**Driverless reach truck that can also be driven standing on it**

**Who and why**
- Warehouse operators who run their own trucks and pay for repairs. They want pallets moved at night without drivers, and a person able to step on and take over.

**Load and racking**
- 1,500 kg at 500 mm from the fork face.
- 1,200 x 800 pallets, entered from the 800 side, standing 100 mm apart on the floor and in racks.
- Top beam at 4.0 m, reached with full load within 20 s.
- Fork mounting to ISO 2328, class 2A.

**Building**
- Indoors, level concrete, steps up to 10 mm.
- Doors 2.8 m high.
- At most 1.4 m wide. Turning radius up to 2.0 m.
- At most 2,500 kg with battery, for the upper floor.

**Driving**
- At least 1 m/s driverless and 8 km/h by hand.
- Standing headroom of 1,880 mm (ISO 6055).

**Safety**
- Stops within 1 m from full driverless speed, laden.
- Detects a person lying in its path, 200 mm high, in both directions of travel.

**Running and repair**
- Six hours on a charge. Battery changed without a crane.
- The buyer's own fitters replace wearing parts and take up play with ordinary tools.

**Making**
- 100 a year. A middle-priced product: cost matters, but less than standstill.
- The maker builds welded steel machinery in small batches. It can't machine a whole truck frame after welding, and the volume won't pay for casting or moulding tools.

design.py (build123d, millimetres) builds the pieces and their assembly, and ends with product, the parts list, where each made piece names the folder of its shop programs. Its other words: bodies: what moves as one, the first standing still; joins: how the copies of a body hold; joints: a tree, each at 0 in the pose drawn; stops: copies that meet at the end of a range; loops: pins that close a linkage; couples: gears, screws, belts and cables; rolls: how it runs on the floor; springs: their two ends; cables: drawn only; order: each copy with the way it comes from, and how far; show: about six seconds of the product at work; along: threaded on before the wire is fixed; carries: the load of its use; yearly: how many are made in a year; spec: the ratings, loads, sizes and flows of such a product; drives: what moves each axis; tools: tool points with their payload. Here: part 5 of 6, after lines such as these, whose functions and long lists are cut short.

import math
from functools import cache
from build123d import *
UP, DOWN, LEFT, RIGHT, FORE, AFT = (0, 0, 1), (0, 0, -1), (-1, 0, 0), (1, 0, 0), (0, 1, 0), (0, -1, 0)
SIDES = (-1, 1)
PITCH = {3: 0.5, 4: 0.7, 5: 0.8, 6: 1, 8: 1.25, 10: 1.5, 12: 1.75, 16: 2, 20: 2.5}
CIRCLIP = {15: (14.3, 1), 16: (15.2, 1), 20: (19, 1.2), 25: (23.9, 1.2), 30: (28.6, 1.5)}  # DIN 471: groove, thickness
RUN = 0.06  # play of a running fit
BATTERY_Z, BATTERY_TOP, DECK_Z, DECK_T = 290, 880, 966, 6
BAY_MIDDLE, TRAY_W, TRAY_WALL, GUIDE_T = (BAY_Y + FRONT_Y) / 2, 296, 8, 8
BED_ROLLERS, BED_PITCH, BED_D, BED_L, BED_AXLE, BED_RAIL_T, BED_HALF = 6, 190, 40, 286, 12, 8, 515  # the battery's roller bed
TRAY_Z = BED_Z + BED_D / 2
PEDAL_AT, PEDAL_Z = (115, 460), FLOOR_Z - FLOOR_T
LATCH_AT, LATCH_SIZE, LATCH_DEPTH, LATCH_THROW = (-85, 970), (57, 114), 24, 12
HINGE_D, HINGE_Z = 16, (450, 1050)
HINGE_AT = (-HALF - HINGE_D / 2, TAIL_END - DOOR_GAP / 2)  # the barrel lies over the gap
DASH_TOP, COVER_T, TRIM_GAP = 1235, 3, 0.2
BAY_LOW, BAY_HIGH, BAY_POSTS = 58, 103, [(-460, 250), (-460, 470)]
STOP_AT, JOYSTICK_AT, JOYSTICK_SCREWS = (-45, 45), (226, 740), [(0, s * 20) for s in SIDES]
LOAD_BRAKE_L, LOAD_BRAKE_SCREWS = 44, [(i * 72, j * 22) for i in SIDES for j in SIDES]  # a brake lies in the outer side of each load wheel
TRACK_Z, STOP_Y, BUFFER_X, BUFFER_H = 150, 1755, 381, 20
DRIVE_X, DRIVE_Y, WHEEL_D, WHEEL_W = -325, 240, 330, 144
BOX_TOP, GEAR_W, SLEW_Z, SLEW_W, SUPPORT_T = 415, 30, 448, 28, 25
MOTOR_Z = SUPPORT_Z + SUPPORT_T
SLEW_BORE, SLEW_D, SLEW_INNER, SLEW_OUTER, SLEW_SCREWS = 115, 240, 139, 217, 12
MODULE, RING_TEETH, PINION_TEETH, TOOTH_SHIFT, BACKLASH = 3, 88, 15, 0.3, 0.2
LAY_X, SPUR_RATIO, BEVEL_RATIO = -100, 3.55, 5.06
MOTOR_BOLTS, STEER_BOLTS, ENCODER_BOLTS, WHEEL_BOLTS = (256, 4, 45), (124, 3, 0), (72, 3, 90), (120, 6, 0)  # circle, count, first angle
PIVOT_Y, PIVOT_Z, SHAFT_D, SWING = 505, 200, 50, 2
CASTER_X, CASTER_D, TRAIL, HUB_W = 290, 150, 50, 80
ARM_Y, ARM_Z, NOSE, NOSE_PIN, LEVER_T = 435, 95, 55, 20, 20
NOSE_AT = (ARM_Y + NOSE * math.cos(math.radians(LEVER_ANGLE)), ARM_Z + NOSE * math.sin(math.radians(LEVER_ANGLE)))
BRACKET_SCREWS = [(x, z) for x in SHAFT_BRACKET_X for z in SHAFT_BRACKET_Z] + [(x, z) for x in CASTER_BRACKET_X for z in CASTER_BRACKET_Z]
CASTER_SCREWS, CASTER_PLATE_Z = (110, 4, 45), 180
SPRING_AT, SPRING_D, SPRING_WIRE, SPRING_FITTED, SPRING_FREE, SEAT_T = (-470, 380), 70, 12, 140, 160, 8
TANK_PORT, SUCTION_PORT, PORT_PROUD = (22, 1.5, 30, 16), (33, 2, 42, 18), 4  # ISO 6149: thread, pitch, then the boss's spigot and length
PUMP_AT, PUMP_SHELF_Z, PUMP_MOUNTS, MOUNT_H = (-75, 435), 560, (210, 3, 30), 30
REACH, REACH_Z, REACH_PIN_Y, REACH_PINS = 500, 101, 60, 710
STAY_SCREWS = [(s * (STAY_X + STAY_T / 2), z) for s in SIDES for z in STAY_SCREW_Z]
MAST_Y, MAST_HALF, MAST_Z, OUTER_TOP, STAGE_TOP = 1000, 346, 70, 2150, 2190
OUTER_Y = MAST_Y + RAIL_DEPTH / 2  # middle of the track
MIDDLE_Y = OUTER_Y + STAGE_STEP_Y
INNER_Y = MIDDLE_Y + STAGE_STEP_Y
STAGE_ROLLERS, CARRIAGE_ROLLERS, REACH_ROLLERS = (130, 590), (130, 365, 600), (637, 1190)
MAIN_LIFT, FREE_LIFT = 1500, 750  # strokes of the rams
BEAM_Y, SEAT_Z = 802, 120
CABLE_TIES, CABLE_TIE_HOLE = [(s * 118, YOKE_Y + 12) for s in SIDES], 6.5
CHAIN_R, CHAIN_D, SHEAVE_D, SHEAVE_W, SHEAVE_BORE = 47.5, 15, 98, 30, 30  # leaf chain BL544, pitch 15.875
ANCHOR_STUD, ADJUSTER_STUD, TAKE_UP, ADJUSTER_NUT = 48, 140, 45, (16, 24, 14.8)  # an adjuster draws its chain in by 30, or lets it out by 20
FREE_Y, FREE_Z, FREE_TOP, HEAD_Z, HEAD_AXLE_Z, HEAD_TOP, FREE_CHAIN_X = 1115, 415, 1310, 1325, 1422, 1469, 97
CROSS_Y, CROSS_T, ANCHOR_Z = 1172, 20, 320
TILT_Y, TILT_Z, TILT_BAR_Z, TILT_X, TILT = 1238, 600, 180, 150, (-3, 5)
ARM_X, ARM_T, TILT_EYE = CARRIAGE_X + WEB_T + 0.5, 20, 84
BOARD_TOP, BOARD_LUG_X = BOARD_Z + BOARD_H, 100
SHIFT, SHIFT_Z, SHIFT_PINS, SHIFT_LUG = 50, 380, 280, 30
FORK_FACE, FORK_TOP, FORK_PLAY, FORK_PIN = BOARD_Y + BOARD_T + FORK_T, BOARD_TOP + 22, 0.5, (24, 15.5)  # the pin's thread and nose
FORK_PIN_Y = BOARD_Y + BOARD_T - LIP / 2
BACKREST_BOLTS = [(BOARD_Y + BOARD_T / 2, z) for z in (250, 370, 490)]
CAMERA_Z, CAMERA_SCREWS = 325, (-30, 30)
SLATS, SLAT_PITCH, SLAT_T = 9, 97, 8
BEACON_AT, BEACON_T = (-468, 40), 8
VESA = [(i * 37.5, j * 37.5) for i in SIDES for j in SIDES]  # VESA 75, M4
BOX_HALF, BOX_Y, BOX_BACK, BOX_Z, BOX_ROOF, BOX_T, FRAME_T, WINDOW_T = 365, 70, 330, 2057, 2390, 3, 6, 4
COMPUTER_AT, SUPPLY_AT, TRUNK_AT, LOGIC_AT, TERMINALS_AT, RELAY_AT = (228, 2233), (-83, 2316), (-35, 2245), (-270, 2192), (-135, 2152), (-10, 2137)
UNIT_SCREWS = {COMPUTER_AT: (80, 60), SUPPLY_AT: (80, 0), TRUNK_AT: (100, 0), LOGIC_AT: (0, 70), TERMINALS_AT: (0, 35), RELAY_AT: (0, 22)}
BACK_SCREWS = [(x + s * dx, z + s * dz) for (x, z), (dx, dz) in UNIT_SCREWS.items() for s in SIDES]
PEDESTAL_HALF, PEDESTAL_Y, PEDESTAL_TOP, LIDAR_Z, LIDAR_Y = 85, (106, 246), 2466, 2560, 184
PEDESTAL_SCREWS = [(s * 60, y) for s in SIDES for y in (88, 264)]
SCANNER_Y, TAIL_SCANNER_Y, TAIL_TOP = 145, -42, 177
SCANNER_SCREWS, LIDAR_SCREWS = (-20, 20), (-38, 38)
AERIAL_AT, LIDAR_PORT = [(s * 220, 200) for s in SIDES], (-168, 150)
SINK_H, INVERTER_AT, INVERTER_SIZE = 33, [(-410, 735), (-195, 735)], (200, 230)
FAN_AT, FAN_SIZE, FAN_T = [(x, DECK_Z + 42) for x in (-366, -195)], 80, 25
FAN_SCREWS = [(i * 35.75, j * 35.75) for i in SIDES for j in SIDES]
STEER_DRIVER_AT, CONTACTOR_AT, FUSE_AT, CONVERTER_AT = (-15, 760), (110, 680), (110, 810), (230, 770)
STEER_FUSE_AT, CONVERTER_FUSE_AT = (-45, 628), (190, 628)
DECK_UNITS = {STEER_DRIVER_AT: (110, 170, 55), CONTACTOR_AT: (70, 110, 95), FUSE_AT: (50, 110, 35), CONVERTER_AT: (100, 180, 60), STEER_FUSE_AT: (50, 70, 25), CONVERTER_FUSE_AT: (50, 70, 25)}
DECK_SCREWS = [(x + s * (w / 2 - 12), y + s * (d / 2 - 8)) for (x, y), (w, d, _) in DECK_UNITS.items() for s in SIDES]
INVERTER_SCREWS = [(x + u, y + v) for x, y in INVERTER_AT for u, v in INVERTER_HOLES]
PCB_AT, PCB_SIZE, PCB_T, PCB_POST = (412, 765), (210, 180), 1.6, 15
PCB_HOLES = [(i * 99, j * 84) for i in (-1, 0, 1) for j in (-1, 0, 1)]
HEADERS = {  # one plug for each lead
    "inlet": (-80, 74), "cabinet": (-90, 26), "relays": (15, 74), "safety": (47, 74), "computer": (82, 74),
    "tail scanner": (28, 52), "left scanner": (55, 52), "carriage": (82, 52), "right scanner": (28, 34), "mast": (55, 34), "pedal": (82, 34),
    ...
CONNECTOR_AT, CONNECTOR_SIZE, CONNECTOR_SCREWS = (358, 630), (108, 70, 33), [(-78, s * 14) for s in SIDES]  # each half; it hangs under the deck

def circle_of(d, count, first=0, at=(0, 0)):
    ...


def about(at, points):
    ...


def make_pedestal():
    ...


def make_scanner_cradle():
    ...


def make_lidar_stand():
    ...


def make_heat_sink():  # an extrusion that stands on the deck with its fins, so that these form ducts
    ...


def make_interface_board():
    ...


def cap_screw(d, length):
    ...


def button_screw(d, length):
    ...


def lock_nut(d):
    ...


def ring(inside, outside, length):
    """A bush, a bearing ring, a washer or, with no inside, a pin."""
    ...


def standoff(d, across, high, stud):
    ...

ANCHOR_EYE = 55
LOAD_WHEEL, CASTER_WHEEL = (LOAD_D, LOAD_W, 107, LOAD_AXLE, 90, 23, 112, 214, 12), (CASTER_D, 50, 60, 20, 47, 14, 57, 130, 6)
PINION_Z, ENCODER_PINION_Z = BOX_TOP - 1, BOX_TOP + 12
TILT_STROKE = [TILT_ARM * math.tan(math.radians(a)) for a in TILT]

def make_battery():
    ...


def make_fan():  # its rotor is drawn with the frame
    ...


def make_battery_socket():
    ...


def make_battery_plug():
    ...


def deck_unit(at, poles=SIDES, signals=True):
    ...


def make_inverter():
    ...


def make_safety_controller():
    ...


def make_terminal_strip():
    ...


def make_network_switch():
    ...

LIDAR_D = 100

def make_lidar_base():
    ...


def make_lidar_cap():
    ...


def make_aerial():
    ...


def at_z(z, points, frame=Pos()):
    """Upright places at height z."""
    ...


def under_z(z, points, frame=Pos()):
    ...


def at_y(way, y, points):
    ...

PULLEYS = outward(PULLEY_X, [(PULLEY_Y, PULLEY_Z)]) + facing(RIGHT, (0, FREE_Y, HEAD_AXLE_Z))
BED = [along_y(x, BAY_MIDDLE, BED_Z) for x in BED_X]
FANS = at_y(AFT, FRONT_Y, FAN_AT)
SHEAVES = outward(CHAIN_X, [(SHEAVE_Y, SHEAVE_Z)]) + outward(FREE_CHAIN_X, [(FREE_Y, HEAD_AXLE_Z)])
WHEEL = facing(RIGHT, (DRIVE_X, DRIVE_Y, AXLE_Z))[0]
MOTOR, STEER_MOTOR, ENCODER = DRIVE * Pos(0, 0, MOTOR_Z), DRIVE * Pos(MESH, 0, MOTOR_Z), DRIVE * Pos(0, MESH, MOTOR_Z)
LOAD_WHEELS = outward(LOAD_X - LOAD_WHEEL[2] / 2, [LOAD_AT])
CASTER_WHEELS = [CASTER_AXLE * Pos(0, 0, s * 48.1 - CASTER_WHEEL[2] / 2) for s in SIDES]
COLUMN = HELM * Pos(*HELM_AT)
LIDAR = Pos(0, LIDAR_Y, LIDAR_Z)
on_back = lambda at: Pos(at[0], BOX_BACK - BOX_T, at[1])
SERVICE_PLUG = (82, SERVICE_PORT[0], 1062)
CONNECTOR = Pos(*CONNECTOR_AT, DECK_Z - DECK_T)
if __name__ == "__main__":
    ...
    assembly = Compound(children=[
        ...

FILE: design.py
        on_back(LOGIC_AT) * make_safety_controller(),  # Safety controller-1
        on_back(TERMINALS_AT) * make_terminal_strip(),  # Terminal strip-1
        on_back(RELAY_AT) * make_network_switch(),  # Network switch-1
        *[place * button_screw(5, 10) for place in at_y(FORE, BOX_BACK, BACK_SCREWS)],  # Unit screw
        Pos() * make_pedestal(),  # Pedestal-1
        *[place * button_screw(5, 16) for place in at_z(BOX_ROOF + BOX_T, PEDESTAL_SCREWS)],  # Pedestal screw
        *[place * lock_nut(5) for place in under_z(BOX_ROOF - BOX_T, PEDESTAL_SCREWS)],  # Pedestal nut
        Pos(0, SCANNER_Y, PEDESTAL_TOP) * make_scanner_cradle(),  # Scanner cradle-1
        Pos() * make_lidar_stand(),  # Lidar stand-1
        LIDAR * make_lidar_base(),  # Lidar base-1
        LIDAR * Pos(0, 0, 18) * ring(0, LIDAR_D - 2, 38),  # Lidar window-1
        LIDAR * Pos(0, 0, 56) * make_lidar_cap(),  # Lidar cap-1
        *[place * cap_screw(5, 12) for place in under_z(LIDAR_Z - 4, [(x, LIDAR_Y) for x in LIDAR_SCREWS])],  # Lidar screw
        *[place * make_aerial() for place in at_z(BOX_ROOF, AERIAL_AT)],  # Aerial
        # power
        *[place * Pos(0, 0, -BED_L / 2 - 9) * ring(0, BED_AXLE, BED_L + 18) for place in BED],  # Battery roller axle
        *[place * Pos(0, 0, -BED_L / 2) * ring(BED_AXLE + RUN, BED_D, BED_L) for place in BED],  # Battery roller
        Pos(0, BAY_MIDDLE, TRAY_Z) * make_battery(),  # Battery-1
        CONNECTOR * make_battery_socket(),  # Battery socket-1
        CONNECTOR * make_battery_plug(),  # Battery plug-1
        *[place * cap_screw(6, 40) for place in under_z(-CONNECTOR_SIZE[2], CONNECTOR_SCREWS, CONNECTOR)],  # Socket screw
        *[place * make_heat_sink() for place in at_z(DECK_Z, INVERTER_AT)],  # Heat sink
        *[place * make_fan() for place in FANS],  # Fan
        *[place * Pos(x, y, FAN_T) * cap_screw(4, 35) for place in FANS for x, y in FAN_SCREWS],  # Fan screw
        *[place * make_inverter() for place in at_z(DECK_Z + SINK_H, INVERTER_AT)],  # Inverter
        *[place * cap_screw(6, 50) for place in at_z(DECK_Z + SINK_H + 11, INVERTER_SCREWS)],  # Inverter screw
        Pos(*STEER_DRIVER_AT, DECK_Z) * deck_unit(STEER_DRIVER_AT, (-1, 0, 1)),  # Steering controller-1
        Pos(*CONTACTOR_AT, DECK_Z) * deck_unit(CONTACTOR_AT),  # Contactor-1
        Pos(*FUSE_AT, DECK_Z) * deck_unit(FUSE_AT, signals=False),  # Main fuse-1
        Pos(*STEER_FUSE_AT, DECK_Z) * deck_unit(STEER_FUSE_AT, signals=False),  # Steering fuse-1
        Pos(*CONVERTER_FUSE_AT, DECK_Z) * deck_unit(CONVERTER_FUSE_AT, signals=False),  # Converter fuse-1
        Pos(*CONVERTER_AT, DECK_Z) * deck_unit(CONVERTER_AT, (-1, 0, 1), signals=False),  # Converter-1
        *[place * cap_screw(6, 10) for place in at_z(DECK_Z + 4, DECK_SCREWS)],  # Deck screw
        *[place * standoff(3, 5.5, PCB_POST, 6) for place in at_z(DECK_Z, about(PCB_AT, PCB_HOLES))],  # Board post
        Pos(*PCB_AT, DECK_Z + PCB_POST) * make_interface_board(),  # Interface board-1
        *[place * cap_screw(3, 8) for place in at_z(DECK_Z + PCB_POST + PCB_T, about(PCB_AT, PCB_HOLES))],  # Board screw
    ])


# ---------------------------------------------------------------- product

S235, S355, C45, CRMO = "mild steel S235", "structural steel S355", "steel C45", "alloy steel 42CrMo4"
YELLOW, BLACK, GREY, ZINC, STEEL = "#e8ad00 paint", "#17191c paint", "#2b2e33 paint", "zinc steel", "steel"
PIECES, COUNT = {}, {}


def made(material, finish, **counts):
    for key, count in counts.items():
        name = key.replace("_", " ")
        PIECES[name], COUNT[name] = {"folder": key.lower(), "material": material, "finish": finish}, count


def bought(name, count, what, finish=None, grams=None, material=None, threads=None):
    extra = {"finish": finish, "grams": grams, "material": material, "threads": threads}
    PIECES[name], COUNT[name] = {"bought": what, **{k: v for k, v in extra.items() if v}}, count


def thread(d, points, way, length, male=False, pitch=None):
    starts = [Vector(p) for p in points]
    return [{"male": male, "d": d, "pitch": pitch or PITCH[d], "from": list(p), "to": list(p + Vector(way) * length)} for p in starts]


def stud(d, length, pitch=None):
    return thread(d, [(0, 0, 0)], DOWN, length, True, pitch)


def c(*names):
    """Copies: "Slat" is all of them, "Slat 2" one, "Slat 2 5" those from 2 to 5."""
    out = []
    for name in names:
        numbers = [int(w) for w in name.split() if w.isdigit()]
        piece = " ".join(w for w in name.split() if not w.isdigit())
        first, last = (numbers[0], numbers[-1]) if numbers else (1, COUNT[piece])
        out += [f"{piece}-{k}" for k in range(first, last + 1)]
    return out


made(S235, YELLOW, Bulkhead=1, Tail_plate=1, Left_side=1, Right_side=1, Battery_floor=1, Front_plate=1, Deck=1, Divider=1, Floor_ledge=2, Tail_ledge=1, Dash_post=2, Corner_duct=1, Sonar_bar=1, Pump_shelf=1, Bay_shelf=1, Leg_cover=2, Leg_tie=1, Door=1, Battery_gate=2)
made(S235, YELLOW, Roller_rail=2, Battery_guide=2, Toe_guard=4)
made(S355, YELLOW, Spring_bracket=1, Leg_web=2, Leg_cheek=2, Leg_track=2)
made(S235, BLACK, Floor_plate=1, Tank_shell=1, Tank_back=1, Tank_baffle=1, Tank_strap=2, Tank_boss=4, Suction_boss=1, Chain_hood=1, Head_guard=2, Hose_stay=1, Hose_tray=1, Switch_flag=1)
made(S355, BLACK, Guard_hoop=1, Post_pad=2)
made(S235, BLACK, Guard_bar=1, Slat=SLATS, Cabinet_deck=1, Roof_stay=1, Beacon_plate=1, Lamp_pad=4, Screen_arm=1)
made(S235, BLACK, Cabinet_shell=1, Cabinet_back=1, Cabinet_frame=1, Roof_shield=1, Pedestal=1, Scanner_cradle=1, Lidar_stand=1)
made(S235, GREY, Tail_bracket=1, Tail_cradle=1)
made(S235, ZINC, Latch_clamp=1, Latch_keeper=1, Track_stop=2, End_washer=4)
made(S355, BLACK, Support_plate=1, Support_cheek=2, Cross_shaft=1, Shaft_bracket=2, Caster_bracket=2, Lever_hub=1, Lever=2, Spring_seat=2)
made(S355, BLACK, Caster_web=1, Caster_plate=1, Caster_shaft=1, Caster_housing=1, Caster_stem=1, Caster_block=1, Cylinder_foot=1, Cylinder_stay=2, Cylinder_lug=4)
made(S355, BLACK, Reach_side=2, Reach_beam=1, Ram_seat=1, Outer_rail=2, Mast_strap=2, Mast_yoke=1, Roller_stub=18, Left_rail=2, Right_rail=2, Foot_tie=1, Head_tie=1, Sheave_lug=2)
made(S355, BLACK, Pulley_hanger=2, Pulley_pin=2, Carriage_stop=2, Head_cheek=2)
made(S355, BLACK, Inner_tie=3, Ram_shelf=1, Ram_clip=1, Chain_head=1, Carriage_side=2, Lower_cross_bar=1, Upper_cross_bar=1, Anchor_bar=1, Pivot_lug=2)
made(S355, BLACK, Tilt_arm=2, Tilt_eye=2, Guide_bar=1, Shift_lug=4, Fork_board=1, Board_lug=2, Board_hook=2, Backrest=1, Backrest_post=2)
made("phosphor bronze", "bronze", Lever_block=2, Tilt_block=2)
made(CRMO, STEEL, Ring_gear=1)
made("case-hardening steel 16MnCr5", STEEL, Pinion=1)
made(CRMO, "blackened steel", Load_axle=2, Caster_axle=1, Reach_pin=2, Sheave_pin=2, Shift_pin=2, Head_axle=1)
made(C45, "blackened steel", Sheave=4, Helm_shaft=1)

made("hardened shaft steel", STEEL, Tilt_shaft=1, Tilt_bar=1)
made("spring steel", BLACK, Spring=1)
made("aluminium 6061-T6", "aluminium", Helm_housing=1, Heat_sink=2)
made("aluminium 5052-H32", "aluminium", Data_plate=1)
made("aluminium 5052-H32", GREY, Number_plate=1)
made("acetal (POM)", "white plastic", Wear_pad=1, Encoder_pinion=1)
made("acetal (POM)", "black plastic", Hose_pulley=2, Head_pulley=1)
made("ABS", "#26292e plastic", Dash=1, Bay_cover=1, Knee_panel=1, Display_pod=1, Armrest=1)
made("acrylic", "clear", Window=1)
made("rubber", "#33291f rubber", Floor_mat=1)
made("foam", "#222428 plastic", Side_pad=1)
made("FR4", "green", Interface_board=1)
PIECES["Spring bracket"]["threads"] = thread(20, [(*SPRING_AT, 0)], UP, 20)
for name, (d, pitch, _, length) in (("Tank boss", TANK_PORT), ("Suction boss", SUCTION_PORT)):
    PIECES[name]["threads"] = thread(d, [(0, 0, PORT_PROUD)], DOWN, length, pitch=pitch)

# Screws without a lock nut go in with medium thread locker; those of covers go in dry.
for name, count, size in (
    ("Track stop screw", 4, "ISO4762 M10x45"), ("Axle screw", 4, "ISO7380 M8x16"), ("Load brake screw", 8, "ISO7380 M8x20"), ("Latch screw", 1, "ISO7380 M6x12"), ("Keeper screw", 2, "ISO7380 M5x10"), ("Pedal screw", 2, "ISO7380 M6x12"),
    ("Knee panel screw", 4, "ISO7380 M10x20"), ("Gate screw", 8, "ISO7380 M8x12"), ("Dash screw", 3, "ISO7380 M6x16"), ("Cover washer", 5, "ISO7089 M6"), ("Knee panel washer", 4, "ISO7089 M10"),
    ("Joystick screw", 2, "ISO4762 M4x10"), ("Cover screw", 2, "ISO7380 M6x12"), ("Helm screw", 3, "ISO4762 M6x16"), ("Helm sensor screw", 2, "ISO4762 M4x10"),
    ("Tail bolt", 4, "ISO4017 M8x20"), ("Tail washer", 4, "ISO7089 M8"), ("Scanner screw", 8, "ISO4762 M5x12"), ("Bracket screw", 10, "ISO4762 M12x30"), ("Caster arm pin", 1, "ISO2338 20x80"), ("Slewing dowel", 2, "ISO2338 8x24"),
    ("Spring bolt", 1, "ISO4017 M20x90"), ("Spring lock nut", 1, "ISO4032 M20"), ("Caster screw", 4, "ISO4762 M10x30"), ("Outer ring screw", SLEW_SCREWS, "ISO4762 M8x35"),
    ("Inner ring screw", SLEW_SCREWS, "ISO4762 M8x70"), ("Wheel bolt", 6, "ISO4017 M12x35"), ("Motor bolt", 4, "ISO4762 M12x40"), ("Steering motor screw", 3, "ISO4762 M8x30"),
    ("Pinion screw", 1, "ISO4762 M8x20"), ("Encoder screw", 3, "ISO4762 M5x16"), ("Encoder pinion screw", 1, "ISO4762 M4x10"), ("Tank screw", 4, "ISO7380 M6x12"),
    ("Pump screw", 3, "ISO4762 M8x20"), ("Valve screw", 4, "ISO4762 M8x80"), ("Foot screw", 4, "ISO7380 M10x20"), ("Stay screw", 4, "ISO4762 M10x30"), ("Ram bolt", 5, "ISO4762 M16x45"),
    ("Anchor nut", 4, "ISO7040 M16"), ("Sensor screw", 12, "ISO4762 M5x10"), ("Head set screw", 2, "ISO4026 M8x25"), ("Hood screw", 2, "ISO7380 M10x20"),
    ("Adjuster top nut", 4, "ISO4032 M16"), ("Adjuster nut", 4, "ISO4032 M16"), ("Adjuster lock nut", 4, "ISO4032 M16"), ("Fan screw", 8, "ISO4762 M4x35"),
    ("Tilt cylinder screw", 4, "ISO4762 M12x40"), ("Tilt bar set screw", 2, "ISO4026 M8x8"), ("Tilt shaft set screw", 2, "ISO4026 M10x16"), ("Pad screw", 2, "ISO10642 M6x20"),
    ("End bolt", 4, "ISO4017 M10x25"), ("End stop screw", 2, "ISO4762 M8x16"), ("Backrest bolt", 6, "ISO4017 M10x30"), ("Camera screw", 2, "ISO4762 M5x30"), ("Post bolt", 6, "ISO4017 M12x25"),
    ("Post washer", 6, "ISO7089 M12"), ("Window washer", 6, "ISO7089 M6"), ("Cabinet nut", 6, "ISO7040 M6"), ("Pedestal nut", 4, "ISO7040 M5"), ("Socket screw", 2, "ISO4762 M6x40"),
    ("Screen screw", 4, "ISO4762 M4x20"), ("Station screw", 4, "ISO4762 M4x10"), ("Cabinet screw", 4, "ISO7380 M6x20"), ("Window screw", 6, "ISO7380 M6x12"),
    ("Unit screw", 12, "ISO7380 M5x10"), ("Pedestal screw", 4, "ISO7380 M5x16"), ("Lidar screw", 2, "ISO4762 M5x12"), ("Inverter screw", 8, "ISO4762 M6x50"),
    ("Deck screw", len(DECK_SCREWS), "ISO4762 M6x10"), ("Board screw", len(PCB_HOLES), "ISO4762 M3x8"), ("Helm bearing outer ring", 2, "BEARING 6002"), ("Helm bearing inner ring", 2, "BEARING 6002"),
):
    bought(name, count, size)

for name, count, d in (("Helm circlip", 1, 15), ("Shift circlip", 2, 16), ("Caster circlip", 2, 20), ("Pulley circlip", 2, 20), ("Reach circlip", 2, 25), ("Sheave circlip", 2, 30)):
    bought(name, count, f"shaft circlip DIN 471 {d} x {CIRCLIP[d][1]}, groove {CIRCLIP[d][0]} x {CIRCLIP[d][1] + 0.1:.1f}", "blackened spring steel", material="spring steel")
    PIECES[name]["flexible"] = True
for name, count, size in (("Shaft bush", 8, "50 x 55 x 25"), ("Caster bush", 2, "30 x 34 x 20"), ("Sheave bush", 4, "30 x 34 x 30")):
    bought(name, count, f"wrapped composite bush {size}", "tin-plated steel", material="mild steel strip with sintered bronze and PTFE lining")
for name, size in (("Lower swivel", "30207, 35 x 72 x 18.25"), ("Upper swivel", "30206, 30 x 62 x 17.25")):
    bought(f"{name} cup", 1, f"taper roller bearing {size}", "ground steel", material="bearing steel 100Cr6")
    bought(f"{name} cone", 1, f"taper roller bearing {size}", "ground steel", material="bearing steel 100Cr6")
for name, count, hole in (("Service", 1, 16), ("Tail", 1, 16), ("Pedal", 1, 12), ("Toe", 4, 16), ("Harness", 3, 56), ("Sensor", 2, 20)):
    bought(f"{name} grommet", count, f"push-in rubber grommet for a {hole} mm hole", "black rubber", material="rubber EPDM")
bought("Slot grommet", 2, "push-in rubber grommet for a 100 x 44 slot", "black rubber", material="rubber EPDM")
bought("Lever pin", 1, "spring pin ISO 8752 16 x 80, 171 kN", "blackened steel", material="spring steel")
bought("Handwheel pin", 1, "spring pin ISO 8752 5 x 36", "blackened steel", material="spring steel")
bought("Pinion washer", 1, "large washer ISO 7093 M8, 8.4 x 24 x 2", ZINC, material="steel")
bought("Encoder washer", 1, "large washer M4, 4.3 x 16 x 1", ZINC, material="steel")
bought("Swivel nut", 1, "thin self-locking nut M30x1.5, 46 across flats", ZINC, 90, "steel", thread(30, [(0, 0, 0)], UP, 10, pitch=1.5))
bought("Sonar nut", 2, "hex lock nut M32x1.5, 36 across flats, 4 high", "nickel", 10, "brass", thread(32, [(0, 0, 0)], UP, 4, pitch=1.5))
for name in ("Stop button nut", "Key switch nut"):
    bought(name, 1, "fixing ring M22x1.5", "grey plastic", 4, "PA6", thread(22, [(0, 0, 0)], UP, 6, pitch=1.5))
bought("Bracket shim", len(BRACKET_SCREWS), "slotted shim pack 25 x 30, 1 mm in leaves of 0.1", "stainless steel", 4, "stainless steel 304")  # peeled until the cross shaft turns by hand
bought("Stay shim", len(STAY_SCREWS), "slotted shim pack 20 x 30, 3 mm in leaves of 0.5 and 0.1", "stainless steel", 10, "stainless steel 304")
bought("Backrest shim", 2 * len(BACKREST_BOLTS), "slotted shim pack 20 x 30, 2 mm in leaves of 0.5", "stainless steel", 7, "stainless steel 304")
bought("Roller shim", 18, "shim rings DIN 988 35 x 45, a pack of 2 mm from 1, 0.5 and 0.25", STEEL, 10, "steel")
bought("Cable tie", len(CABLE_TIES), "push-mount cable tie with a ribbed stem for a 6.5 mm hole", "black plastic", 1, "PA6")
bought("Swivel seal", 1, "V-ring seal V-80S, NBR", "black rubber", 15, "rubber NBR")
bought("Swivel cap", 1, "pressed hub cap 90 with grease nipple", ZINC, 160, "steel")
bought("Cover post", 2, "hexagon standoff M6 x 100, male and female", ZINC, 62, "steel", stud(6, 8) + thread(6, [(0, 0, BAY_HIGH - COVER_T)], DOWN, 18))
bought("Board post", len(PCB_HOLES), "hexagon standoff M3 x 15, male and female", "brass", 3, "brass", stud(3, 6) + thread(3, [(0, 0, PCB_POST)], DOWN, 9))
for name, count in (("Reach buffer", 4), ("Dash buffer", 2)):
    bought(name, count, "rubber buffer 30 x 20, one M8 stud", "black rubber", 35, "rubber", stud(8, 10))
bought("Pump mount", 3, "rubber buffer mount 40 x 30 M8, stud 10 mm and tapped hole", "black rubber", 85, "rubber", stud(8, 10) + thread(8, [(0, 0, MOUNT_H)], DOWN, 10))
bought("Mast roller", 18, "combined mast bearing 35 x 89.5 x 28 with side roller, sealed, 65 kN static", "ground steel", 1150, "bearing steel")
bought("Chain anchor", 4, "leaf chain anchor M16 x 48 for BL544", "blackened steel", 290, "steel", stud(16, ANCHOR_STUD))
bought("Chain adjuster", 4, "leaf chain anchor M16 x 140 for BL544", "blackened steel", 430, "steel", stud(16, ADJUSTER_STUD))
bought("Fork", 2, "forged fork arm 100 x 35 x 1070, ISO 2328 class 2 A, 1500 kg a pair at 500", BLACK, 41000, CRMO, thread(FORK_PIN[0], [(0, FORK_PIN_Y, FORK_TOP)], DOWN, FORK_TOP - BOARD_TOP, pitch=1.5))
bought("Index pin", 2, "sprung fork pin M24x1.5 for the notches of ISO 2328 class 2", ZINC, 140, "steel", stud(FORK_PIN[0], 18, 1.5))
BED_ROLLER = "conveyor roller 40 x 286, axle 12, ball-bearing, 200 kg"
bought("Battery roller axle", BED_ROLLERS, BED_ROLLER, ZINC, 270, "steel")
bought("Battery roller", BED_ROLLERS, BED_ROLLER, ZINC, 900, "steel")
bought("Hinge pintle", 2, "weld-on lift-off hinge with leaves, barrel 16 x 100, 90 kg a pair", YELLOW, 118, S235)
bought("Hinge socket", 2, "weld-on lift-off hinge with leaves, barrel 16 x 100, 90 kg a pair", YELLOW, 82, S235)
bought("Hinge ring", 2, "weld-on lift-off hinge with leaves, barrel 16 x 100, 90 kg a pair", "brass", 1.75, "brass")
bought("Latch case", 1, "flush paddle latch with sprung bolt", "black plastic", 120, "PA6", thread(6, [(0, LATCH_DEPTH, 0)], AFT, 12))
bought("Latch bolt", 1, "flush paddle latch with sprung bolt", ZINC, 105, "steel")
bought("Handwheel", 1, "three-spoke handwheel 200 with knob, bore 15", "black plastic", 550, "PA6-GF30")

BRAKED_WHEEL = "polyurethane load wheel 254 x 102, bore 40, ball-bearing, cast iron, 2000 kg, with spring-applied two-disc brake 300 N m 24 V 25 W"
WHEEL_UNITS = (("Load wheel", BRAKED_WHEEL, 11000, 1800, 1300), ("Caster wheel", "polyurethane wheel 150 x 50, bore 20, ball-bearing, cast iron, 600 kg", 1779, 264, 246))
for name, what, centre, tread, bearings in WHEEL_UNITS:
    bought(f"{name} centre", 2, what, "grey paint", centre, "cast iron")
    bought(f"{name} tread", 2, what, "#6b4a2c rubber", tread, "polyurethane")
    bought(f"{name} bearings", 2, what, STEEL, bearings, "bearing steel")
bought("Load wheel brake", 2, BRAKED_WHEEL, ZINC, 5000, "steel", thread(8, [(x, y, 0) for x, y in LOAD_BRAKE_SCREWS], DOWN, 14))
bought("Drive wheel rim", 1, "polyurethane drive wheel 330 x 144, 2200 kg", BLACK, 13500, "cast iron")
bought("Drive wheel tyre", 1, "polyurethane drive wheel 330 x 144, 2200 kg", "#5c4a3a rubber", 4900, "polyurethane")
SLEWING = "crossed roller slewing bearing 115 x 240 x 28, both rings counterbored, two dowel holes, sealed, static 135 kN"
bought("Slewing outer ring", 1, SLEWING, "ground steel", 3971, "bearing steel")
bought("Slewing inner ring", 1, SLEWING, "ground steel", 2829, "bearing steel")
GEARBOX = "helical and spiral bevel wheel gearbox 17.96:1, taper roller bearings, lip seal, 3.7 l of oil"
bought("Gearbox case", 1, GEARBOX, BLACK, 22000, "cast iron", thread(8, [(x, y, BOX_TOP) for x, y in circle_of(SLEW_INNER, SLEW_SCREWS)], DOWN, 22))
bought("Gearbox axle", 1, GEARBOX, STEEL, 7200, "steel", thread(12, [(x, y, 5) for x, y in circle_of(*WHEEL_BOLTS)], DOWN, 20.9))
bought("Gearbox layshaft", 1, GEARBOX, STEEL, 4900, "steel")
bought("Gearbox pinion", 1, GEARBOX, STEEL, 900, "steel")
TRACTION = "AC traction motor 48 V 4.5 kW 2600 rpm, with spring-applied brake 60 N m 24 V 50 W, set to 25 N m, and safety encoder with a second, sin/cos output, PL d"
bought("Traction stator", 1, TRACTION, BLACK, 24000, "steel")
bought("Traction end shield", 1, TRACTION, "aluminium", 2400, "aluminium")
bought("Traction rotor", 1, TRACTION, STEEL, 13000, "steel")
bought("Brake body", 1, TRACTION, ZINC, 7000, "steel")
bought("Brake disc", 1, TRACTION, "blackened steel", 700, "steel")
bought("Traction encoder", 1, TRACTION, "black plastic", 150, "PA6")
STEERING = "steering motor 48 V 0.6 kW 2275 rpm with planetary reducer 25.83:1"
bought("Steering motor", 1, STEERING, "aluminium", 9500, "aluminium")
bought("Steering shaft", 1, STEERING, STEEL, 600, "steel", thread(8, [(0, 0, PINION_Z - MOTOR_Z + 0.5)], UP, 24))
ANGLE_ENCODER = "absolute multiturn safety encoder 24 V, shaft 12, CAN and a second, SSI output, PL d"
bought("Steering encoder", 1, ANGLE_ENCODER, "#2a4f8f paint", 400, "aluminium")
bought("Encoder shaft", 1, ANGLE_ENCODER, STEEL, 100, "steel", thread(4, [(0, 0, ENCODER_PINION_Z - MOTOR_Z + 0.5)], UP, 12))
bought("Helm sensor", 1, "contactless shaft angle sensor 24 V, CAN", "black plastic", 60, "PA6")  # its magnet on the shaft's end isn't drawn

for barrel, rod, count, what, grams, threads in (
    ("Reach barrel", "Reach rod", 1, "hydraulic cylinder 50/30 x 500 for reach, eyes for 25 mm pins, 180 bar", (5850, 4360), (None, None)),
    ("Main barrel", "Main rod", 2, "hydraulic lift cylinder 45/40 x 1500, cushioned, with hose-burst valve, 180 bar", (12000, 14000), (thread(16, [(0, 0, 0)], UP, 28), thread(16, [(0, 0, STAGE_TOP - SEAT_Z)], DOWN, 32))),
    ("Free barrel", "Free rod", 1, "hydraulic lift cylinder 70/60 x 750, with hose-burst valve, 180 bar", (9000, 13000), (thread(16, [(0, 0, 0)], UP, 28), thread(20, [(0, 0, HEAD_Z - FREE_Z)], UP, 24, True))),
    ("Tilt barrel", "Tilt rod", 2, "hydraulic cylinder 40/25 x 59, front flange, with lock valve, 180 bar", (1600, 700), (thread(12, [(0, s * 46, 0) for s in SIDES], DOWN, 20), thread(8, [(0, -22, TILT_Y - CROSS_Y)], FORE, 7))),
    ("Shift barrel", "Shift rod", 1, "hydraulic cylinder 40/20 x 100 for side shift, eyes for 16 mm pins, 180 bar", (1600, 700), (None, None)),
):
    bought(barrel, count, what, BLACK, grams[0], "steel", threads[0])
    bought(rod, count, what, "chrome", grams[1], "steel, hard chromed", threads[1])
PUMP_SET = "pump set: AC motor 48 V 8 kW 2000 rpm with gear pump 16 ml"
bought("Pump motor", 1, PUMP_SET, BLACK, 36000, "steel")
bought("Pump end shield", 1, PUMP_SET, "aluminium", 2500, "aluminium")
bought("Gear pump", 1, PUMP_SET, "aluminium", 3500, "aluminium")
bought("Valve block", 1, "four-spool proportional valve block, 24 V 0.8 A coils, relief 145 bar, load-holding valves", "blackened steel", 11000, "cast iron", thread(14, [(-110, -35, 0)], RIGHT, 14, pitch=1.5))
bought("Load sensor", 1, "pressure sensor 250 bar M14x1.5, 24 V, CAN, with NBR seal", "stainless steel", 90, "stainless steel 304", stud(14, 11, 1.5))
bought("Filler cap", 1, "oil filler and breather M22x1.5, with dipstick and NBR seal", "red plastic", 70, "PA6", stud(22, 14, 1.5))
bought("Return filter", 1, "tank-top return filter M22x1.5, 25 micron, with return tube and NBR seal", "aluminium", 550, "aluminium", stud(22, 14, 1.5))
bought("Suction fitting", 1, "hose stud M33x2 for DN25, with NBR seal", ZINC, 130, "steel", stud(33, 18, 2))
bought("Tank plug", 2, "socket plug M22x1.5 with NBR seal", ZINC, 55, "steel", stud(22, 14, 1.5))

bought("Battery", 1, "lead-acid traction battery 48 V 280 Ah in a steel tray, with central watering", GREY, 450000, "steel")
bought("Battery socket", 1, "two-pole battery connector 350 A, the truck's half", "#2456a8 plastic", 420, "PC")
bought("Battery plug", 1, "two-pole battery connector 350 A, the battery's half, with handle", "#2456a8 plastic", 480, "PC")
bought("Inverter", 2, "AC motor controller 48 V 350 A, with precharge from its key input and two-channel safe torque off, CAN", "black plastic", 3800, "aluminium")
bought("Steering controller", 1, "steering controller 48 V 45 A, with precharge from its key input and two-channel safe torque off, CAN", "black plastic", 900, "aluminium")
bought("Contactor", 1, "main contactor 48 V 400 A, with mirror contact, coil 24 V 0.5 A", "grey plastic", 1100, "PA6")
bought("Key switch", 1, "key switch 22 mm, off - manual - automatic, three poles 48 V 20 A", "black plastic", 90, "PA6", stud(22, 16, 1.5))
bought("Horn", 1, "disc horn 24 V 2 A, M8 stud", BLACK, 280, "steel", stud(8, 10))
bought("Fan", 2, "fan 80 x 25, 24 V 6 W", "black plastic", 100, "PBT-GF30")
for name, amps, grams in (("Main fuse", 300, 200), ("Steering fuse", 50, 80), ("Converter fuse", 15, 80)):
    bought(name, 1, f"fuse {amps} A 80 V in a covered holder", "#b0452a plastic", grams, "PA6")
bought("Converter", 1, "isolated converter 48 V to 24 V 20 A", "aluminium", 1300, "aluminium")
for name, at, what, finish, grams in (
    ("Computer", COMPUTER_AT, "fanless industrial computer 24 V 60 W", "#55565a paint", 4500),
    ("Power supply", SUPPLY_AT, "converter 24 V to 12 V 100 W", "#b5b3ac paint", 700),
    ("Trunking", TRUNK_AT, "slotted wiring duct 45 x 70 with lid", "#75736b plastic", 200),
    ("Safety controller", LOGIC_AT, "two-channel safety controller 24 V, with motion monitor for a sin/cos and an SSI encoder", "#6a6a66 plastic", 900),
    ("Terminal strip", TERMINALS_AT, "terminal strip, 8 ways, 24 V 20 A", "#8d7448 plastic", 150),
    ("Network switch", RELAY_AT, "Ethernet switch, 6 ports, 24 V", "#3f4146 paint", 300),
):
    bought(name, 1, what, finish, grams, "aluminium", thread(5, [(s * UNIT_SCREWS[at][0], 0, s * UNIT_SCREWS[at][1]) for s in SIDES], AFT, 10))
bought("Data plug", 3, "fanless industrial computer 24 V 60 W", "#2f86c8 plastic", 20, "PA6")  # they belong to their leads and are screwed to the computer
bought("Lidar base", 1, "3D lidar, 16 beams, 12 V 8 W", "aluminium", 400, "aluminium", thread(5, [(x, 0, 0) for x in LIDAR_SCREWS], UP, 10))
bought("Lidar window", 1, "3D lidar, 16 beams, 12 V 8 W", "#10304f plastic", 330, "PC")
bought("Lidar cap", 1, "3D lidar, 16 beams, 12 V 8 W", "aluminium", 100, "aluminium")
FIELD = "safety laser scanner 24 V 4 W, 275 degrees, fields to 4 m, two OSSD outputs, PL d"
bought("Safety scanner base", 3, FIELD, "#55585e paint", 500, "aluminium", thread(5, [(x, 0, 0) for x in SCANNER_SCREWS], UP, 12))
bought("Safety scanner hood", 3, FIELD, "#2a2a2e plastic", 100, "PC")
bought("Scanner base", 1, "2D laser scanner 24 V 4 W", "#55585e paint", 200, "aluminium", thread(5, [(x, 0, 0) for x in SCANNER_SCREWS], UP, 12))
bought("Scanner hood", 1, "2D laser scanner 24 V 4 W", "#2a2a2e plastic", 50, "PC")
bought("Sonar", 2, "ultrasonic safety sensor M32x1.5, 24 V, range 1 m, two OSSD outputs that chain", "nickel", 120, "brass", stud(32, 45, 1.5))
bought("Aerial", 2, "Wi-Fi aerial, M6 stud", "black plastic", 30, "ABS", stud(6, 12))
bought("Beacon base", 1, "LED beacon 24 V 3 W", "#d8741a plastic", 70, "PC", stud(8, BEACON_T))
bought("Beacon lens", 1, "LED beacon 24 V 3 W", "#ffc800 plastic", 60, "PC")
bought("Indicator base", 2, "LED indicator lamp 24 V 2 W", "#3a3d42 plastic", 80, "PC", stud(8, 8))
bought("Indicator lens", 2, "LED indicator lamp 24 V 2 W", "#e06010 plastic", 60, "PC")
STATION = "control station 24 V: three lit buttons and an emergency stop, 2 NC"
bought("Station box", 2, STATION, "#25282d plastic", 350, "PC")
for name, finish in (("Start button", "#35b58a plastic"), ("Reset button", "#d9a030 plastic"), ("Pause button", "#d04060 plastic"), ("Station stop", "#a8401c plastic")):
    bought(name, 2, STATION, finish, 15, "PC")
bought("Work lamp", 2, "LED work lamp 24 V 12 W", BLACK, 350, "aluminium", thread(8, [(0, 0, 0)], UP, 8, True))
bought("Work lamp lens", 2, "LED work lamp 24 V 12 W", "white plastic", 20, "PC")
bought("Screen case", 1, "touch screen 9 inch, 12 V 8 W, VESA 75", "black plastic", 1100, "ABS", thread(4, [(x, 0, z) for x, z in VESA], AFT, 10))
bought("Screen glass", 1, "touch screen 9 inch, 12 V 8 W, VESA 75", "#c45cb4 plastic", 130, "glass")
bought("Dash display", 1, "battery and hour display 24 V, CAN", "#8d9094 plastic", 60, "PC")
bought("Stop button", 1, "emergency stop 22 mm, mushroom head 40, 2 NC, 24 V 3 A", "#e03a1e plastic", 56, "PA6", stud(22, 13, 1.5))
bought("Joystick", 1, "multi-function joystick 24 V, CAN", "black plastic", 180, "PA6", thread(4, JOYSTICK_SCREWS, UP, 10))
bought("Pedal base", 1, "foot switch, sprung, 24 V, 2 NO", BLACK, 250, "steel", thread(6, [(0, s * 40, 0) for s in SIDES], UP, 8))
bought("Pedal treadle", 1, "foot switch, sprung, 24 V, 2 NO", "#2a221a paint", 150, "steel")
bought("Wire encoder", 3, "draw-wire encoder 24 V, CAN, 5 m", "#3a3220 paint", 500, "aluminium")
bought("Shift sensor", 1, "draw-wire sensor 24 V, CAN, 250 mm", "black plastic", 90, "PA6")
bought("Tilt sensor", 1, "inclinometer 24 V, CAN, 0.1 degree", "black plastic", 70, "PA6")
bought("Height switch", 1, "inductive safety switch 24 V, range 8, two OSSD outputs", "#f0c400 plastic", 60, "PA6")
bought("Pallet camera", 1, "depth camera 24 V 4 W", "aluminium", 200, "aluminium", thread(5, [(x, 0, 0) for x in CAMERA_SCREWS], FORE, 12))
bought("Service plug", 1, "service plug, CAN and 24 V", "#b9a88f plastic", 40, "PA6")


ADJUSTER = ("Chain adjuster", "Adjuster top nut", "Adjuster nut", "Adjuster lock nut")
BODIES = {
    "frame": c("Bulkhead"),
    "door": c("Door", "Hinge socket", "Latch case", "Latch clamp", "Latch screw"),
    "latch bolt": c("Latch bolt"),
    "handwheel": c("Helm shaft", "Helm bearing inner ring", "Helm circlip", "Handwheel", "Handwheel pin"),
    "service plug": c("Service plug"),
    "treadle": c("Pedal treadle"),
    **{f"battery roller {k + 1}": c(f"Battery roller {k + 1}") for k in range(BED_ROLLERS)},
    "left load wheel": c("Load wheel centre 1", "Load wheel tread 1", "Load wheel bearings 1"),
    "right load wheel": c("Load wheel centre 2", "Load wheel tread 2", "Load wheel bearings 2"),
    "support": c(
        "Support plate", "Support cheek", "Cross shaft", "Lever hub", "Lever", "Lever pin", "Spring seat 1", "Slewing outer ring", "Slewing dowel", "Outer ring screw", "Traction stator",
        "Traction end shield", "Brake body", "Traction encoder", "Motor bolt", "Steering motor", "Steering motor screw", "Steering encoder", "Encoder screw",
    ),
    "drive unit": c("Slewing inner ring", "Inner ring screw", "Ring gear", "Gearbox case"),
    "drive wheel": c("Gearbox axle", "Drive wheel rim", "Drive wheel tyre", "Wheel bolt"),
    "layshaft": c("Gearbox layshaft"),
    "rotor": c("Traction rotor", "Brake disc", "Gearbox pinion"),
    "steering pinion": c("Steering shaft", "Pinion", "Pinion washer", "Pinion screw"),
    "encoder pinion": c("Encoder shaft", "Encoder pinion", "Encoder washer", "Encoder pinion screw"),
    "caster arm": c("Caster web", "Caster arm pin", "Caster plate", "Caster shaft", "Caster housing", "Caster screw", "Lower swivel cup", "Upper swivel cup", "Swivel cap"),
    **{f"{kind} block {k}": c(f"{kind.title()} block {k}") for kind in ("lever", "tilt") for k in (1, 2)},
    "caster": c("Caster stem", "Caster block", "Caster axle", "Lower swivel cone", "Upper swivel cone", "Swivel nut", "Swivel seal", "Caster circlip"),
    "left caster wheel": c("Caster wheel centre 1", "Caster wheel tread 1", "Caster wheel bearings 1"),
    "right caster wheel": c("Caster wheel centre 2", "Caster wheel tread 2", "Caster wheel bearings 2"),
    "outer mast": c(
        "Reach side", "Reach beam", "Hose tray", "Ram seat", "Outer rail", "Mast strap", "Mast yoke", "Cable tie", "Roller stub 1 4", "Roller shim 1 4", "Mast roller 1 4", "Main barrel", "Ram bolt 1 2", *(f"{part} 1 2" for part in ADJUSTER),
        "Wire encoder 1", "Wire encoder 3", "Height switch", "Sensor screw 1 4", "Sensor screw 7 8", "Cylinder lug 3 4", "Reach rod", "Reach pin 2", "Reach circlip 2",
    ),
    "middle mast": c(
        "Left rail 1", "Right rail 1", "Foot tie", "Head tie", "Switch flag", "Sheave lug", "Pulley hanger", "Sheave pin", "Sheave circlip", "Pulley pin", "Pulley circlip", "Main rod", "Ram bolt 3 4",
        "Roller stub 5 8", "Roller shim 5 8", "Mast roller 5 8",
    ),
    "inner mast": c("Left rail 2", "Right rail 2", "Carriage stop", "Inner tie", "Ram shelf", "Ram clip", "Hose stay", "Free barrel", "Ram bolt 5", "Chain anchor", "Anchor nut", "Roller stub 9 12", "Roller shim 9 12", "Mast roller 9 12"),
    "chain head": c("Free rod", "Chain head", "Head cheek", "Head axle", "Head set screw", "Chain hood", "Head guard", "Hood screw"),
    **{f"pulley {k + 1}": [copy] for k, copy in enumerate(c("Hose pulley", "Head pulley"))},
    **{f"sheave {k}": c(f"Sheave {k}", f"Sheave bush {k}") for k in (1, 2, 3, 4)},
    "carriage": c(
        "Carriage side", "Lower cross bar", "Upper cross bar", "Anchor bar", "Pivot lug", "Shaft bush 5 6", "Tilt barrel", "Tilt cylinder screw", *(f"{part} 3 4" for part in ADJUSTER),
        "Roller stub 13 18", "Roller shim 13 18", "Mast roller 13 18",
    ),
    "tilt rods": c("Tilt rod", "Tilt bar", "Tilt bar set screw", "End washer 3 4", "End bolt 3 4"),
    "tilt frame": c("Tilt shaft", "End washer 1 2", "End bolt 1 2", "Tilt arm", "Tilt eye", "Tilt shaft set screw", "Guide bar", "Wear pad", "Pad screw", "Shift lug 1 2", "Shift barrel", "Shift pin 1", "Shift circlip 1"),
    "forks": c(
        "Fork board", "Board lug", "Board hook", "Shaft bush 7 8", "Shift lug 3 4", "Shift rod", "Shift pin 2", "Shift circlip 2", "Fork", "Index pin", "End stop screw", "Backrest", "Backrest post",
        "Backrest shim", "Backrest bolt", "Pallet camera", "Camera screw", "Sensor grommet 2", "Shift sensor", "Tilt sensor", "Sensor screw 9 12",
    ),
}


def onto(how, base, *names):
    """Each of the copies is joined to each copy of base."""
    return [[copy, held, how] for held in c(base) for copy in c(*names)]


def paired(how, bases, names):
    """The copies are shared out among the bases, in their order."""
    held, copies = c(*bases.split(", ")), c(*names.split(", "))
    return [[copy, held[k * len(held) // len(copies)], how] for k, copy in enumerate(copies)]


JOINS = [
    *onto("weld", "Bulkhead", "Left side", "Right side", "Battery floor", "Deck", "Divider", "Corner duct", "Pump shelf", "Leg web", "Leg track", "Leg tie"), *onto("weld", "Deck", "Dash post"),
    *onto("weld", "Tail plate", "Left side", "Right side", "Divider", "Sonar bar", "Tail ledge"),
    *onto("weld", "Front plate", "Left side", "Right side", "Battery floor", "Deck", "Leg cover"),
    *onto("weld", "Left side", "Spring bracket", "Bay shelf", "Battery floor", "Deck", "Leg cheek 1", "Hinge pintle"),
    *onto("weld", "Right side", "Floor ledge 2", "Corner duct", "Battery floor", "Deck", "Leg cheek 2"),
    *onto("weld", "Divider", "Floor ledge 1", "Pump shelf", "Bay shelf"),
    *onto("weld", "Leg web", "Leg tie", "Battery floor"),
    *onto("weld", "Battery floor", "Roller rail"), *paired("weld", "Bulkhead, Front plate", "Battery guide"), *paired("weld", "Leg cheek", "Toe guard"),
    *paired("weld", "Leg web", "Leg track"), *paired("weld", "Leg web", "Leg cover"), *paired("weld", "Leg cheek", "Leg cover"),
    *onto("weld", "Door", "Hinge socket"),
    *onto("weld", "Tail bracket", "Tail cradle"),
    *onto("weld", "Tank shell", "Tank back", "Tank baffle", "Tank strap", "Tank boss 3 4"), *onto("weld", "Tank back", "Tank boss 1 2", "Suction boss"),
    *onto("weld", "Cylinder foot", "Cylinder lug 1 2", "Cylinder stay"),
    *onto("weld", "Support cheek", "Support plate", "Cross shaft"), *onto("weld", "Support plate", "Spring seat 1"), *onto("weld", "Lever hub", "Lever"),
    *onto("weld", "Caster web", "Caster plate", "Caster shaft"), *onto("weld", "Caster stem", "Caster block"),
    *onto("weld", "Reach side", "Reach beam", "Ram seat"), *onto("weld", "Reach beam", "Cylinder lug 3 4", "Hose tray"),
    *paired("weld", "Reach side", "Outer rail"), *onto("weld", "Outer rail", "Mast yoke", "Ram seat"), *onto("weld", "Mast yoke", "Mast strap"),
    *paired("weld", "Reach side, Left rail 1, Right rail 1, Left rail 2, Right rail 2", "Roller stub 1 12"), *paired("weld", "Carriage side", "Roller stub 13 18"),
    *onto("weld", "Foot tie", "Left rail 1", "Right rail 1"), *onto("weld", "Head tie", "Left rail 1", "Right rail 1", "Sheave lug", "Pulley hanger", "Switch flag"), *paired("weld", "Pulley hanger", "Pulley pin"),
    *onto("weld", "Inner tie", "Left rail 2", "Right rail 2"), *onto("weld", "Ram shelf", "Inner tie 1", "Left rail 2", "Right rail 2"), *paired("weld", "Left rail 2, Right rail 2", "Carriage stop"),
    *onto("weld", "Ram clip", "Inner tie 2", "Hose stay"),
    *onto("weld", "Chain head", "Head cheek"), *onto("weld", "Chain hood", "Head guard"),
    *onto("weld", "Carriage side", "Lower cross bar", "Upper cross bar", "Anchor bar"), *onto("weld", "Upper cross bar", "Pivot lug"),
    *onto("weld", "Guide bar", "Tilt arm"), *paired("weld", "Tilt arm", "Tilt eye"), *onto("weld", "Tilt arm 1", "Shift lug 1 2"),
    *onto("weld", "Fork board", "Board lug", "Board hook", "Shift lug 3 4"), *onto("weld", "Backrest", "Backrest post"),
    *onto("weld", "Guard hoop", "Post pad", "Guard bar", "Slat", "Roof stay", "Beacon plate", "Screen arm", "Lamp pad 3 4"), *onto("weld", "Guard bar", "Slat", "Lamp pad 1 2"), *onto("weld", "Slat 2 8", "Cabinet deck"),
    *onto("weld", "Cabinet shell", "Cabinet back", "Cabinet frame", "Roof shield"), *onto("weld", "Pedestal", "Scanner cradle", "Lidar stand"),
    *paired("press", "Shaft bracket, Caster bracket, Pivot lug, Board lug", "Shaft bush"), *paired("press", "Caster bracket", "Caster bush"), *paired("press", "Sheave", "Sheave bush"),
    *paired("press", "Roller stub", "Mast roller"),
    *onto("press", "Helm housing", "Helm bearing outer ring"), *onto("press", "Helm shaft", "Helm bearing inner ring", "Handwheel pin"), *onto("press", "Handwheel", "Handwheel pin"),
    *onto("press", "Caster housing", "Lower swivel cup", "Upper swivel cup"), *onto("press", "Caster stem", "Lower swivel cone", "Upper swivel cone"), *onto("press", "Caster block", "Caster axle"),
    *onto("press", "Caster housing", "Swivel cap"), *onto("press", "Caster stem", "Swivel seal"),
    *onto("press", "Cross shaft", "Lever hub"), *onto("press", "Lever pin", "Lever hub", "Cross shaft"), *onto("press", "Caster web", "Caster arm pin"), *onto("press", "Support plate", "Slewing dowel"),
    *onto("press", "Traction rotor", "Gearbox pinion"),  # the motor's shaft is splined into the pinion
    *onto("press", "Battery socket", "Battery plug"),  # the sprung contacts hold it, and a hand pulls it out
    *paired("press", "Divider, Sonar bar, Floor plate, Deck", "Service grommet, Tail grommet, Pedal grommet, Harness grommet 1"), *onto("press", "Front plate", "Harness grommet 2 3"),
    *paired("press", "Cabinet shell, Fork board", "Sensor grommet"), *onto("press", "Cabinet back", "Slot grommet"), *paired("press", "Leg cheek", "Toe grommet"), *onto("press", "Mast yoke", "Cable tie"),
    *onto("glue", "Bulkhead", "Data plate"), *onto("glue", "Tail plate", "Number plate"), *onto("glue", "Right side", "Side pad"), *onto("glue", "Floor plate", "Floor mat"),
    *onto("glue", "Dash", "Display pod", "Armrest"), *onto("glue", "Display pod", "Dash display"),
    *onto("rests", "Floor ledge", "Floor plate"), *onto("rests", "Tail ledge", "Floor plate"), *onto("rests", "Roller rail", "Battery roller axle"),
]


def joint(name, kind, on, moves, at, axis, **more):
    return {"name": name, "type": kind, "on": on, "moves": moves, "at": list(at), "axis": list(axis), **more}


HELM_AXIS, LEVER_WAY = COLUMN.z_axis.direction, Vector(0, PIVOT_Y - ARM_Y, PIVOT_Z - ARM_Z).normalized()
LEVER_PINS = [(CASTER_X + s * 24, *NOSE_AT) for s in SIDES]
TILT_PINS = [(s * (ARM_X + ARM_T / 2), TILT_Y, TILT_BAR_Z) for s in SIDES]
JOINTS = [
    joint("suspension", "hinge", "frame", "support", (DRIVE_X, PIVOT_Y, PIVOT_Z), RIGHT, range=[-SWING, SWING]),
    joint("steering", "hinge", "support", "drive unit", (DRIVE_X, DRIVE_Y, SLEW_Z + SLEW_W / 2), UP, range=[-102, 78]),
    joint("traction", "hinge", "drive unit", "drive wheel", WHEEL.position, LEFT),
    joint("layshaft", "hinge", "drive unit", "layshaft", (DRIVE_X + LAY_X, DRIVE_Y, 300), UP),
    joint("rotor", "hinge", "support", "rotor", MOTOR.position, UP),
    joint("steering pinion", "hinge", "support", "steering pinion", STEER_MOTOR.position, UP),
    joint("encoder pinion", "hinge", "support", "encoder pinion", ENCODER.position, UP),
    joint("caster arm", "hinge", "frame", "caster arm", (CASTER_X, ARM_Y, ARM_Z), RIGHT),
    *(joint(f"lever block {k + 1}", "slide", "support", f"lever block {k + 1}", pin, LEVER_WAY) for k, pin in enumerate(LEVER_PINS)),
    joint("caster swivel", "hinge", "caster arm", "caster", (CASTER_X, DRIVE_Y, CASTER_PLATE_Z), UP),
    *(joint(f"{side} caster wheel", "hinge", "caster", f"{side} caster wheel", (place * Pos(0, 0, CASTER_WHEEL[2] / 2)).position, LEFT) for side, place in zip(("left", "right"), CASTER_WHEELS)),
    *(joint(f"{side} load wheel", "hinge", "frame", f"{side} load wheel", (place * Pos(0, 0, LOAD_WHEEL[2] / 2)).position, LEFT) for side, place in zip(("left", "right"), LOAD_WHEELS)),
    joint("reach", "slide", "frame", "outer mast", (0, REACH_ROLLERS[0], TRACK_Z), FORE, range=[0, REACH]),
    joint("main lift", "slide", "outer mast", "middle mast", (0, OUTER_Y, STAGE_ROLLERS[1]), UP, range=[0, MAIN_LIFT]),
    joint("inner stage", "slide", "middle mast", "inner mast", (0, MIDDLE_Y, STAGE_ROLLERS[1]), UP, range=[0, MAIN_LIFT]),
    joint("free lift", "slide", "inner mast", "chain head", (0, FREE_Y, FREE_TOP), UP, range=[0, FREE_LIFT]),
    joint("carriage", "slide", "inner mast", "carriage", (0, INNER_Y, CARRIAGE_ROLLERS[1]), UP, range=[0, 2 * FREE_LIFT]),
    *(joint(f"sheave {k + 1}", "hinge", "middle mast" if k < 2 else "chain head", f"sheave {k + 1}", place.position, LEFT) for k, place in enumerate(SHEAVES)),  # idlers, which their chains turn
    *(joint(f"pulley {k + 1}", "hinge", "middle mast" if k < 2 else "chain head", f"pulley {k + 1}", place.position, LEFT) for k, place in enumerate(PULLEYS)),
    joint("tilt", "hinge", "carriage", "tilt frame", (0, TILT_Y, TILT_Z), RIGHT, range=list(TILT)),
    joint("tilt rods", "slide", "carriage", "tilt rods", (TILT_X, CROSS_Y, TILT_BAR_Z), FORE, range=TILT_STROKE),

    *(joint(f"tilt block {k + 1}", "slide", "tilt frame", f"tilt block {k + 1}", pin, UP) for k, pin in enumerate(TILT_PINS)),
    joint("side shift", "slide", "tilt frame", "forks", (0, TILT_Y, TILT_Z), RIGHT, range=[-SHIFT, SHIFT]),
    joint("handwheel", "hinge", "frame", "handwheel", COLUMN.position, HELM_AXIS, holds_by="hand"),
    *(joint(f"battery roller {k + 1}", "hinge", "frame", f"battery roller {k + 1}", place.position, FORE) for k, place in enumerate(BED)),
    joint("service plug", "hinge", "frame", "service plug", SERVICE_PLUG, RIGHT, slack=True),  # it dangles on its lead
    joint("pedal", "hinge", "frame", "treadle", (PEDAL_AT[0], PEDAL_AT[1] + 51, PEDAL_Z + 12), RIGHT, range=[0, 6], holds_by=c("Pedal base", "Pedal treadle")),  # its own spring lifts it
    joint("latch", "slide", "door", "latch bolt", (LATCH_AT[0], 16, LATCH_AT[1] + 40), DOWN, range=[0, LATCH_THROW], holds_by=c("Latch case", "Latch bolt")),  # its own spring shoots it, and the paddle draws it
    joint("door", "hinge", "frame", "door", (*HINGE_AT, HINGE_Z[0]), DOWN, range=[0, 180], after={"latch": LATCH_THROW}, lifts_off=True, holds_by="hand"),
]
STROKES = (("reach", 0, REACH, "Reach"), ("main lift", 0, MAIN_LIFT, "Main"), ("free lift", 0, FREE_LIFT, "Free"), ("tilt rods", *TILT_STROKE, "Tilt"), ("side shift", -SHIFT, SHIFT, "Shift"))
STOPS = [
    *({"joint": name, "at": at, "between": c(f"{ram} rod 1", f"{ram} barrel 1")} for name, low, high, ram in STROKES for at in (low, high)),
    {"joint": "suspension", "at": -SWING, "between": c("Support plate", "Bulkhead")},
    {"joint": "suspension", "at": SWING, "between": c("Support cheek 1", "Bulkhead")},
    *({"joint": "latch", "at": at, "between": c("Latch bolt", "Latch case")} for at in (0, LATCH_THROW)),
]
COUPLES = [
    {"follows": "layshaft", "drive": "traction", "ratio": BEVEL_RATIO, "between": c("Gearbox layshaft", "Gearbox axle"), "unit": True},
    {"follows": "rotor", "drive": "layshaft", "ratio": -SPUR_RATIO, "between": c("Gearbox pinion", "Gearbox layshaft"), "unit": True},
    {"follows": "steering pinion", "drive": "steering", "ratio": -RING_TEETH / PINION_TEETH, "between": c("Pinion", "Ring gear")},
    {"follows": "encoder pinion", "drive": "steering", "ratio": -RING_TEETH / PINION_TEETH, "between": c("Encoder pinion", "Ring gear")},
    {"follows": "inner stage", "drive": "main lift", "ratio": 1, "cable": True},
    {"follows": "carriage", "drive": "free lift", "ratio": 2, "cable": True},
]

# The load sensor stops the lift at 110 % of the rated load, and shortens the reach with load and height.
# The motor slows the truck in service. For a safety stop and for parking three sprung brakes close: 2.7 kN at the tyre, which it passes without skidding, and 4.7 kN at the load wheels.
# Main lift and tilt have two rams each, fed together: one is named, and the figures are those of both
DRIVES = [
    {"joint": "traction", "by": c("Traction stator", "Traction rotor"), "rated": 280, "peak": 750, "speed": 870, "brake": True},
    {"joint": "steering", "by": c("Steering motor", "Steering shaft"), "rated": 325, "peak": 650, "speed": 90},
    {"joint": "reach", "by": c("Reach barrel", "Reach rod"), "rated": 16000, "peak": 18000, "speed": 100},
    {"joint": "main lift", "by": c("Main barrel 1", "Main rod 1"), "rated": 41000, "peak": 46000, "speed": 165},
    {"joint": "free lift", "by": c("Free barrel", "Free rod"), "rated": 50000, "peak": 55000, "speed": 135},
    {"joint": "tilt", "by": c("Tilt barrel 1", "Tilt rod 1"), "rated": 13500, "peak": 15000, "speed": 3},
    {"joint": "side shift", "by": c("Shift barrel", "Shift rod"), "rated": 12000, "peak": 13600, "speed": 50},
]


def bends(d, points):
    """The points of straight runs with bends of three diameters and more; a corner's fourth number is its own radius."""
    corners = [Vector(p[:3]) for _, p in points]
    ways = [(b - a).normalized() for a, b in zip(corners, corners[1:])]
    through = [(points[0][0], corners[0], ways[0])]
    for (body, given), p, a, b in zip(points[1:], corners[1:], ways, ways[1:]):
        back = max((given[3] if len(given) > 3 else 3.2 * d) * math.tan(math.radians(a.get_angle(b)) / 2), d)
        through += [(body, p - a * back, a), (body, p + b * back, b)]
    return [*through, (points[-1][0], corners[-1], ways[-1])]


def cable(d, finish, *corners):
    """A name among the corners is the body that holds the cable from there on; at a None it hangs free in an S."""
    body, runs = "frame", [[]]
    for corner in corners:
        if corner is None:
            runs.append([])
        elif isinstance(corner, str):
            body = corner
        else:
            runs[-1].append((body, tuple(corner)))
    through = [point for run in runs for point in bends(d, run)]
    apart = [t for t, before in zip(through, [None, *through]) if not before or (t[1] - before[1]).length > 0.5]
    return {"d": d, "finish": finish, "through": [[body, [round(v, 1) for v in p], [round(v, 3) for v in way]] for body, p, way in apart]}


def chain(start, over, end, x, y0, y, z0, z, z1):
    """A leaf chain from the anchor that stands at y0, z0 over a sheave at y, z to the one at height z1."""
    legs = ((start, y0, z0 + ANCHOR_EYE, UP), (over, y - CHAIN_R, z, UP), (over, y, z + CHAIN_R, FORE), (over, y + CHAIN_R, z, DOWN), (end, y + CHAIN_R, z1 + ANCHOR_EYE, DOWN))
    return {"d": CHAIN_D, "finish": "blackened steel", "through": [[body, [x, along, high], list(way)] for body, along, high, way in legs]}


def hose(d, *corners):
    return cable(d, "#1c1c1e rubber", *corners)


def lead(d, *corners):
    return cable(d, "black rubber", *corners)


def over(point, z):
    return (point[0], point[1], z)


def arch(a, b, z):
    """From a to b by way of the height z."""
    return [a, over(a, z), over(b, z), b]


def terminal(unit, side):
    (x, y), (w, d, high) = unit, DECK_UNITS[unit]
    return (x + side * (w / 2 - 14), y - d / 2 + 32, DECK_Z + high + 16)


def socket(unit, x=0, y=0):
    return (unit[0] + x, unit[1] + DECK_UNITS[unit][1] / 2 - 33 + y, DECK_Z + DECK_UNITS[unit][2] + 12)


def pole(k, n, y=0, z=0):
    """Terminal n of inverter k: U, V, W, B-, B+."""
    return (INVERTER_AT[k][0] + 30 * (n - 2), INVERTER_AT[k][1] - 80 + y, DECK_Z + SINK_H + 89 + z)


def plug(k, x, y=0):
    return (INVERTER_AT[k][0] + x, INVERTER_AT[k][1] + 75 + y, DECK_Z + SINK_H + 92)


def header(name):
    return (PCB_AT[0] + HEADERS[name][0], PCB_AT[1] + HEADERS[name][1], DECK_Z + PCB_POST + PCB_T)


def to_bay(start, z, k, row=0):
    """Lane k, in the lower or the upper row, from a socket on the deck through the bulkhead's left window."""
    x, y, low = -492 + 14 * k, 612 - 14 * row, 1005 + 27 * row
    return [start, over(start, z), (x, y, z), (x, y, low), (x, 530, low)]
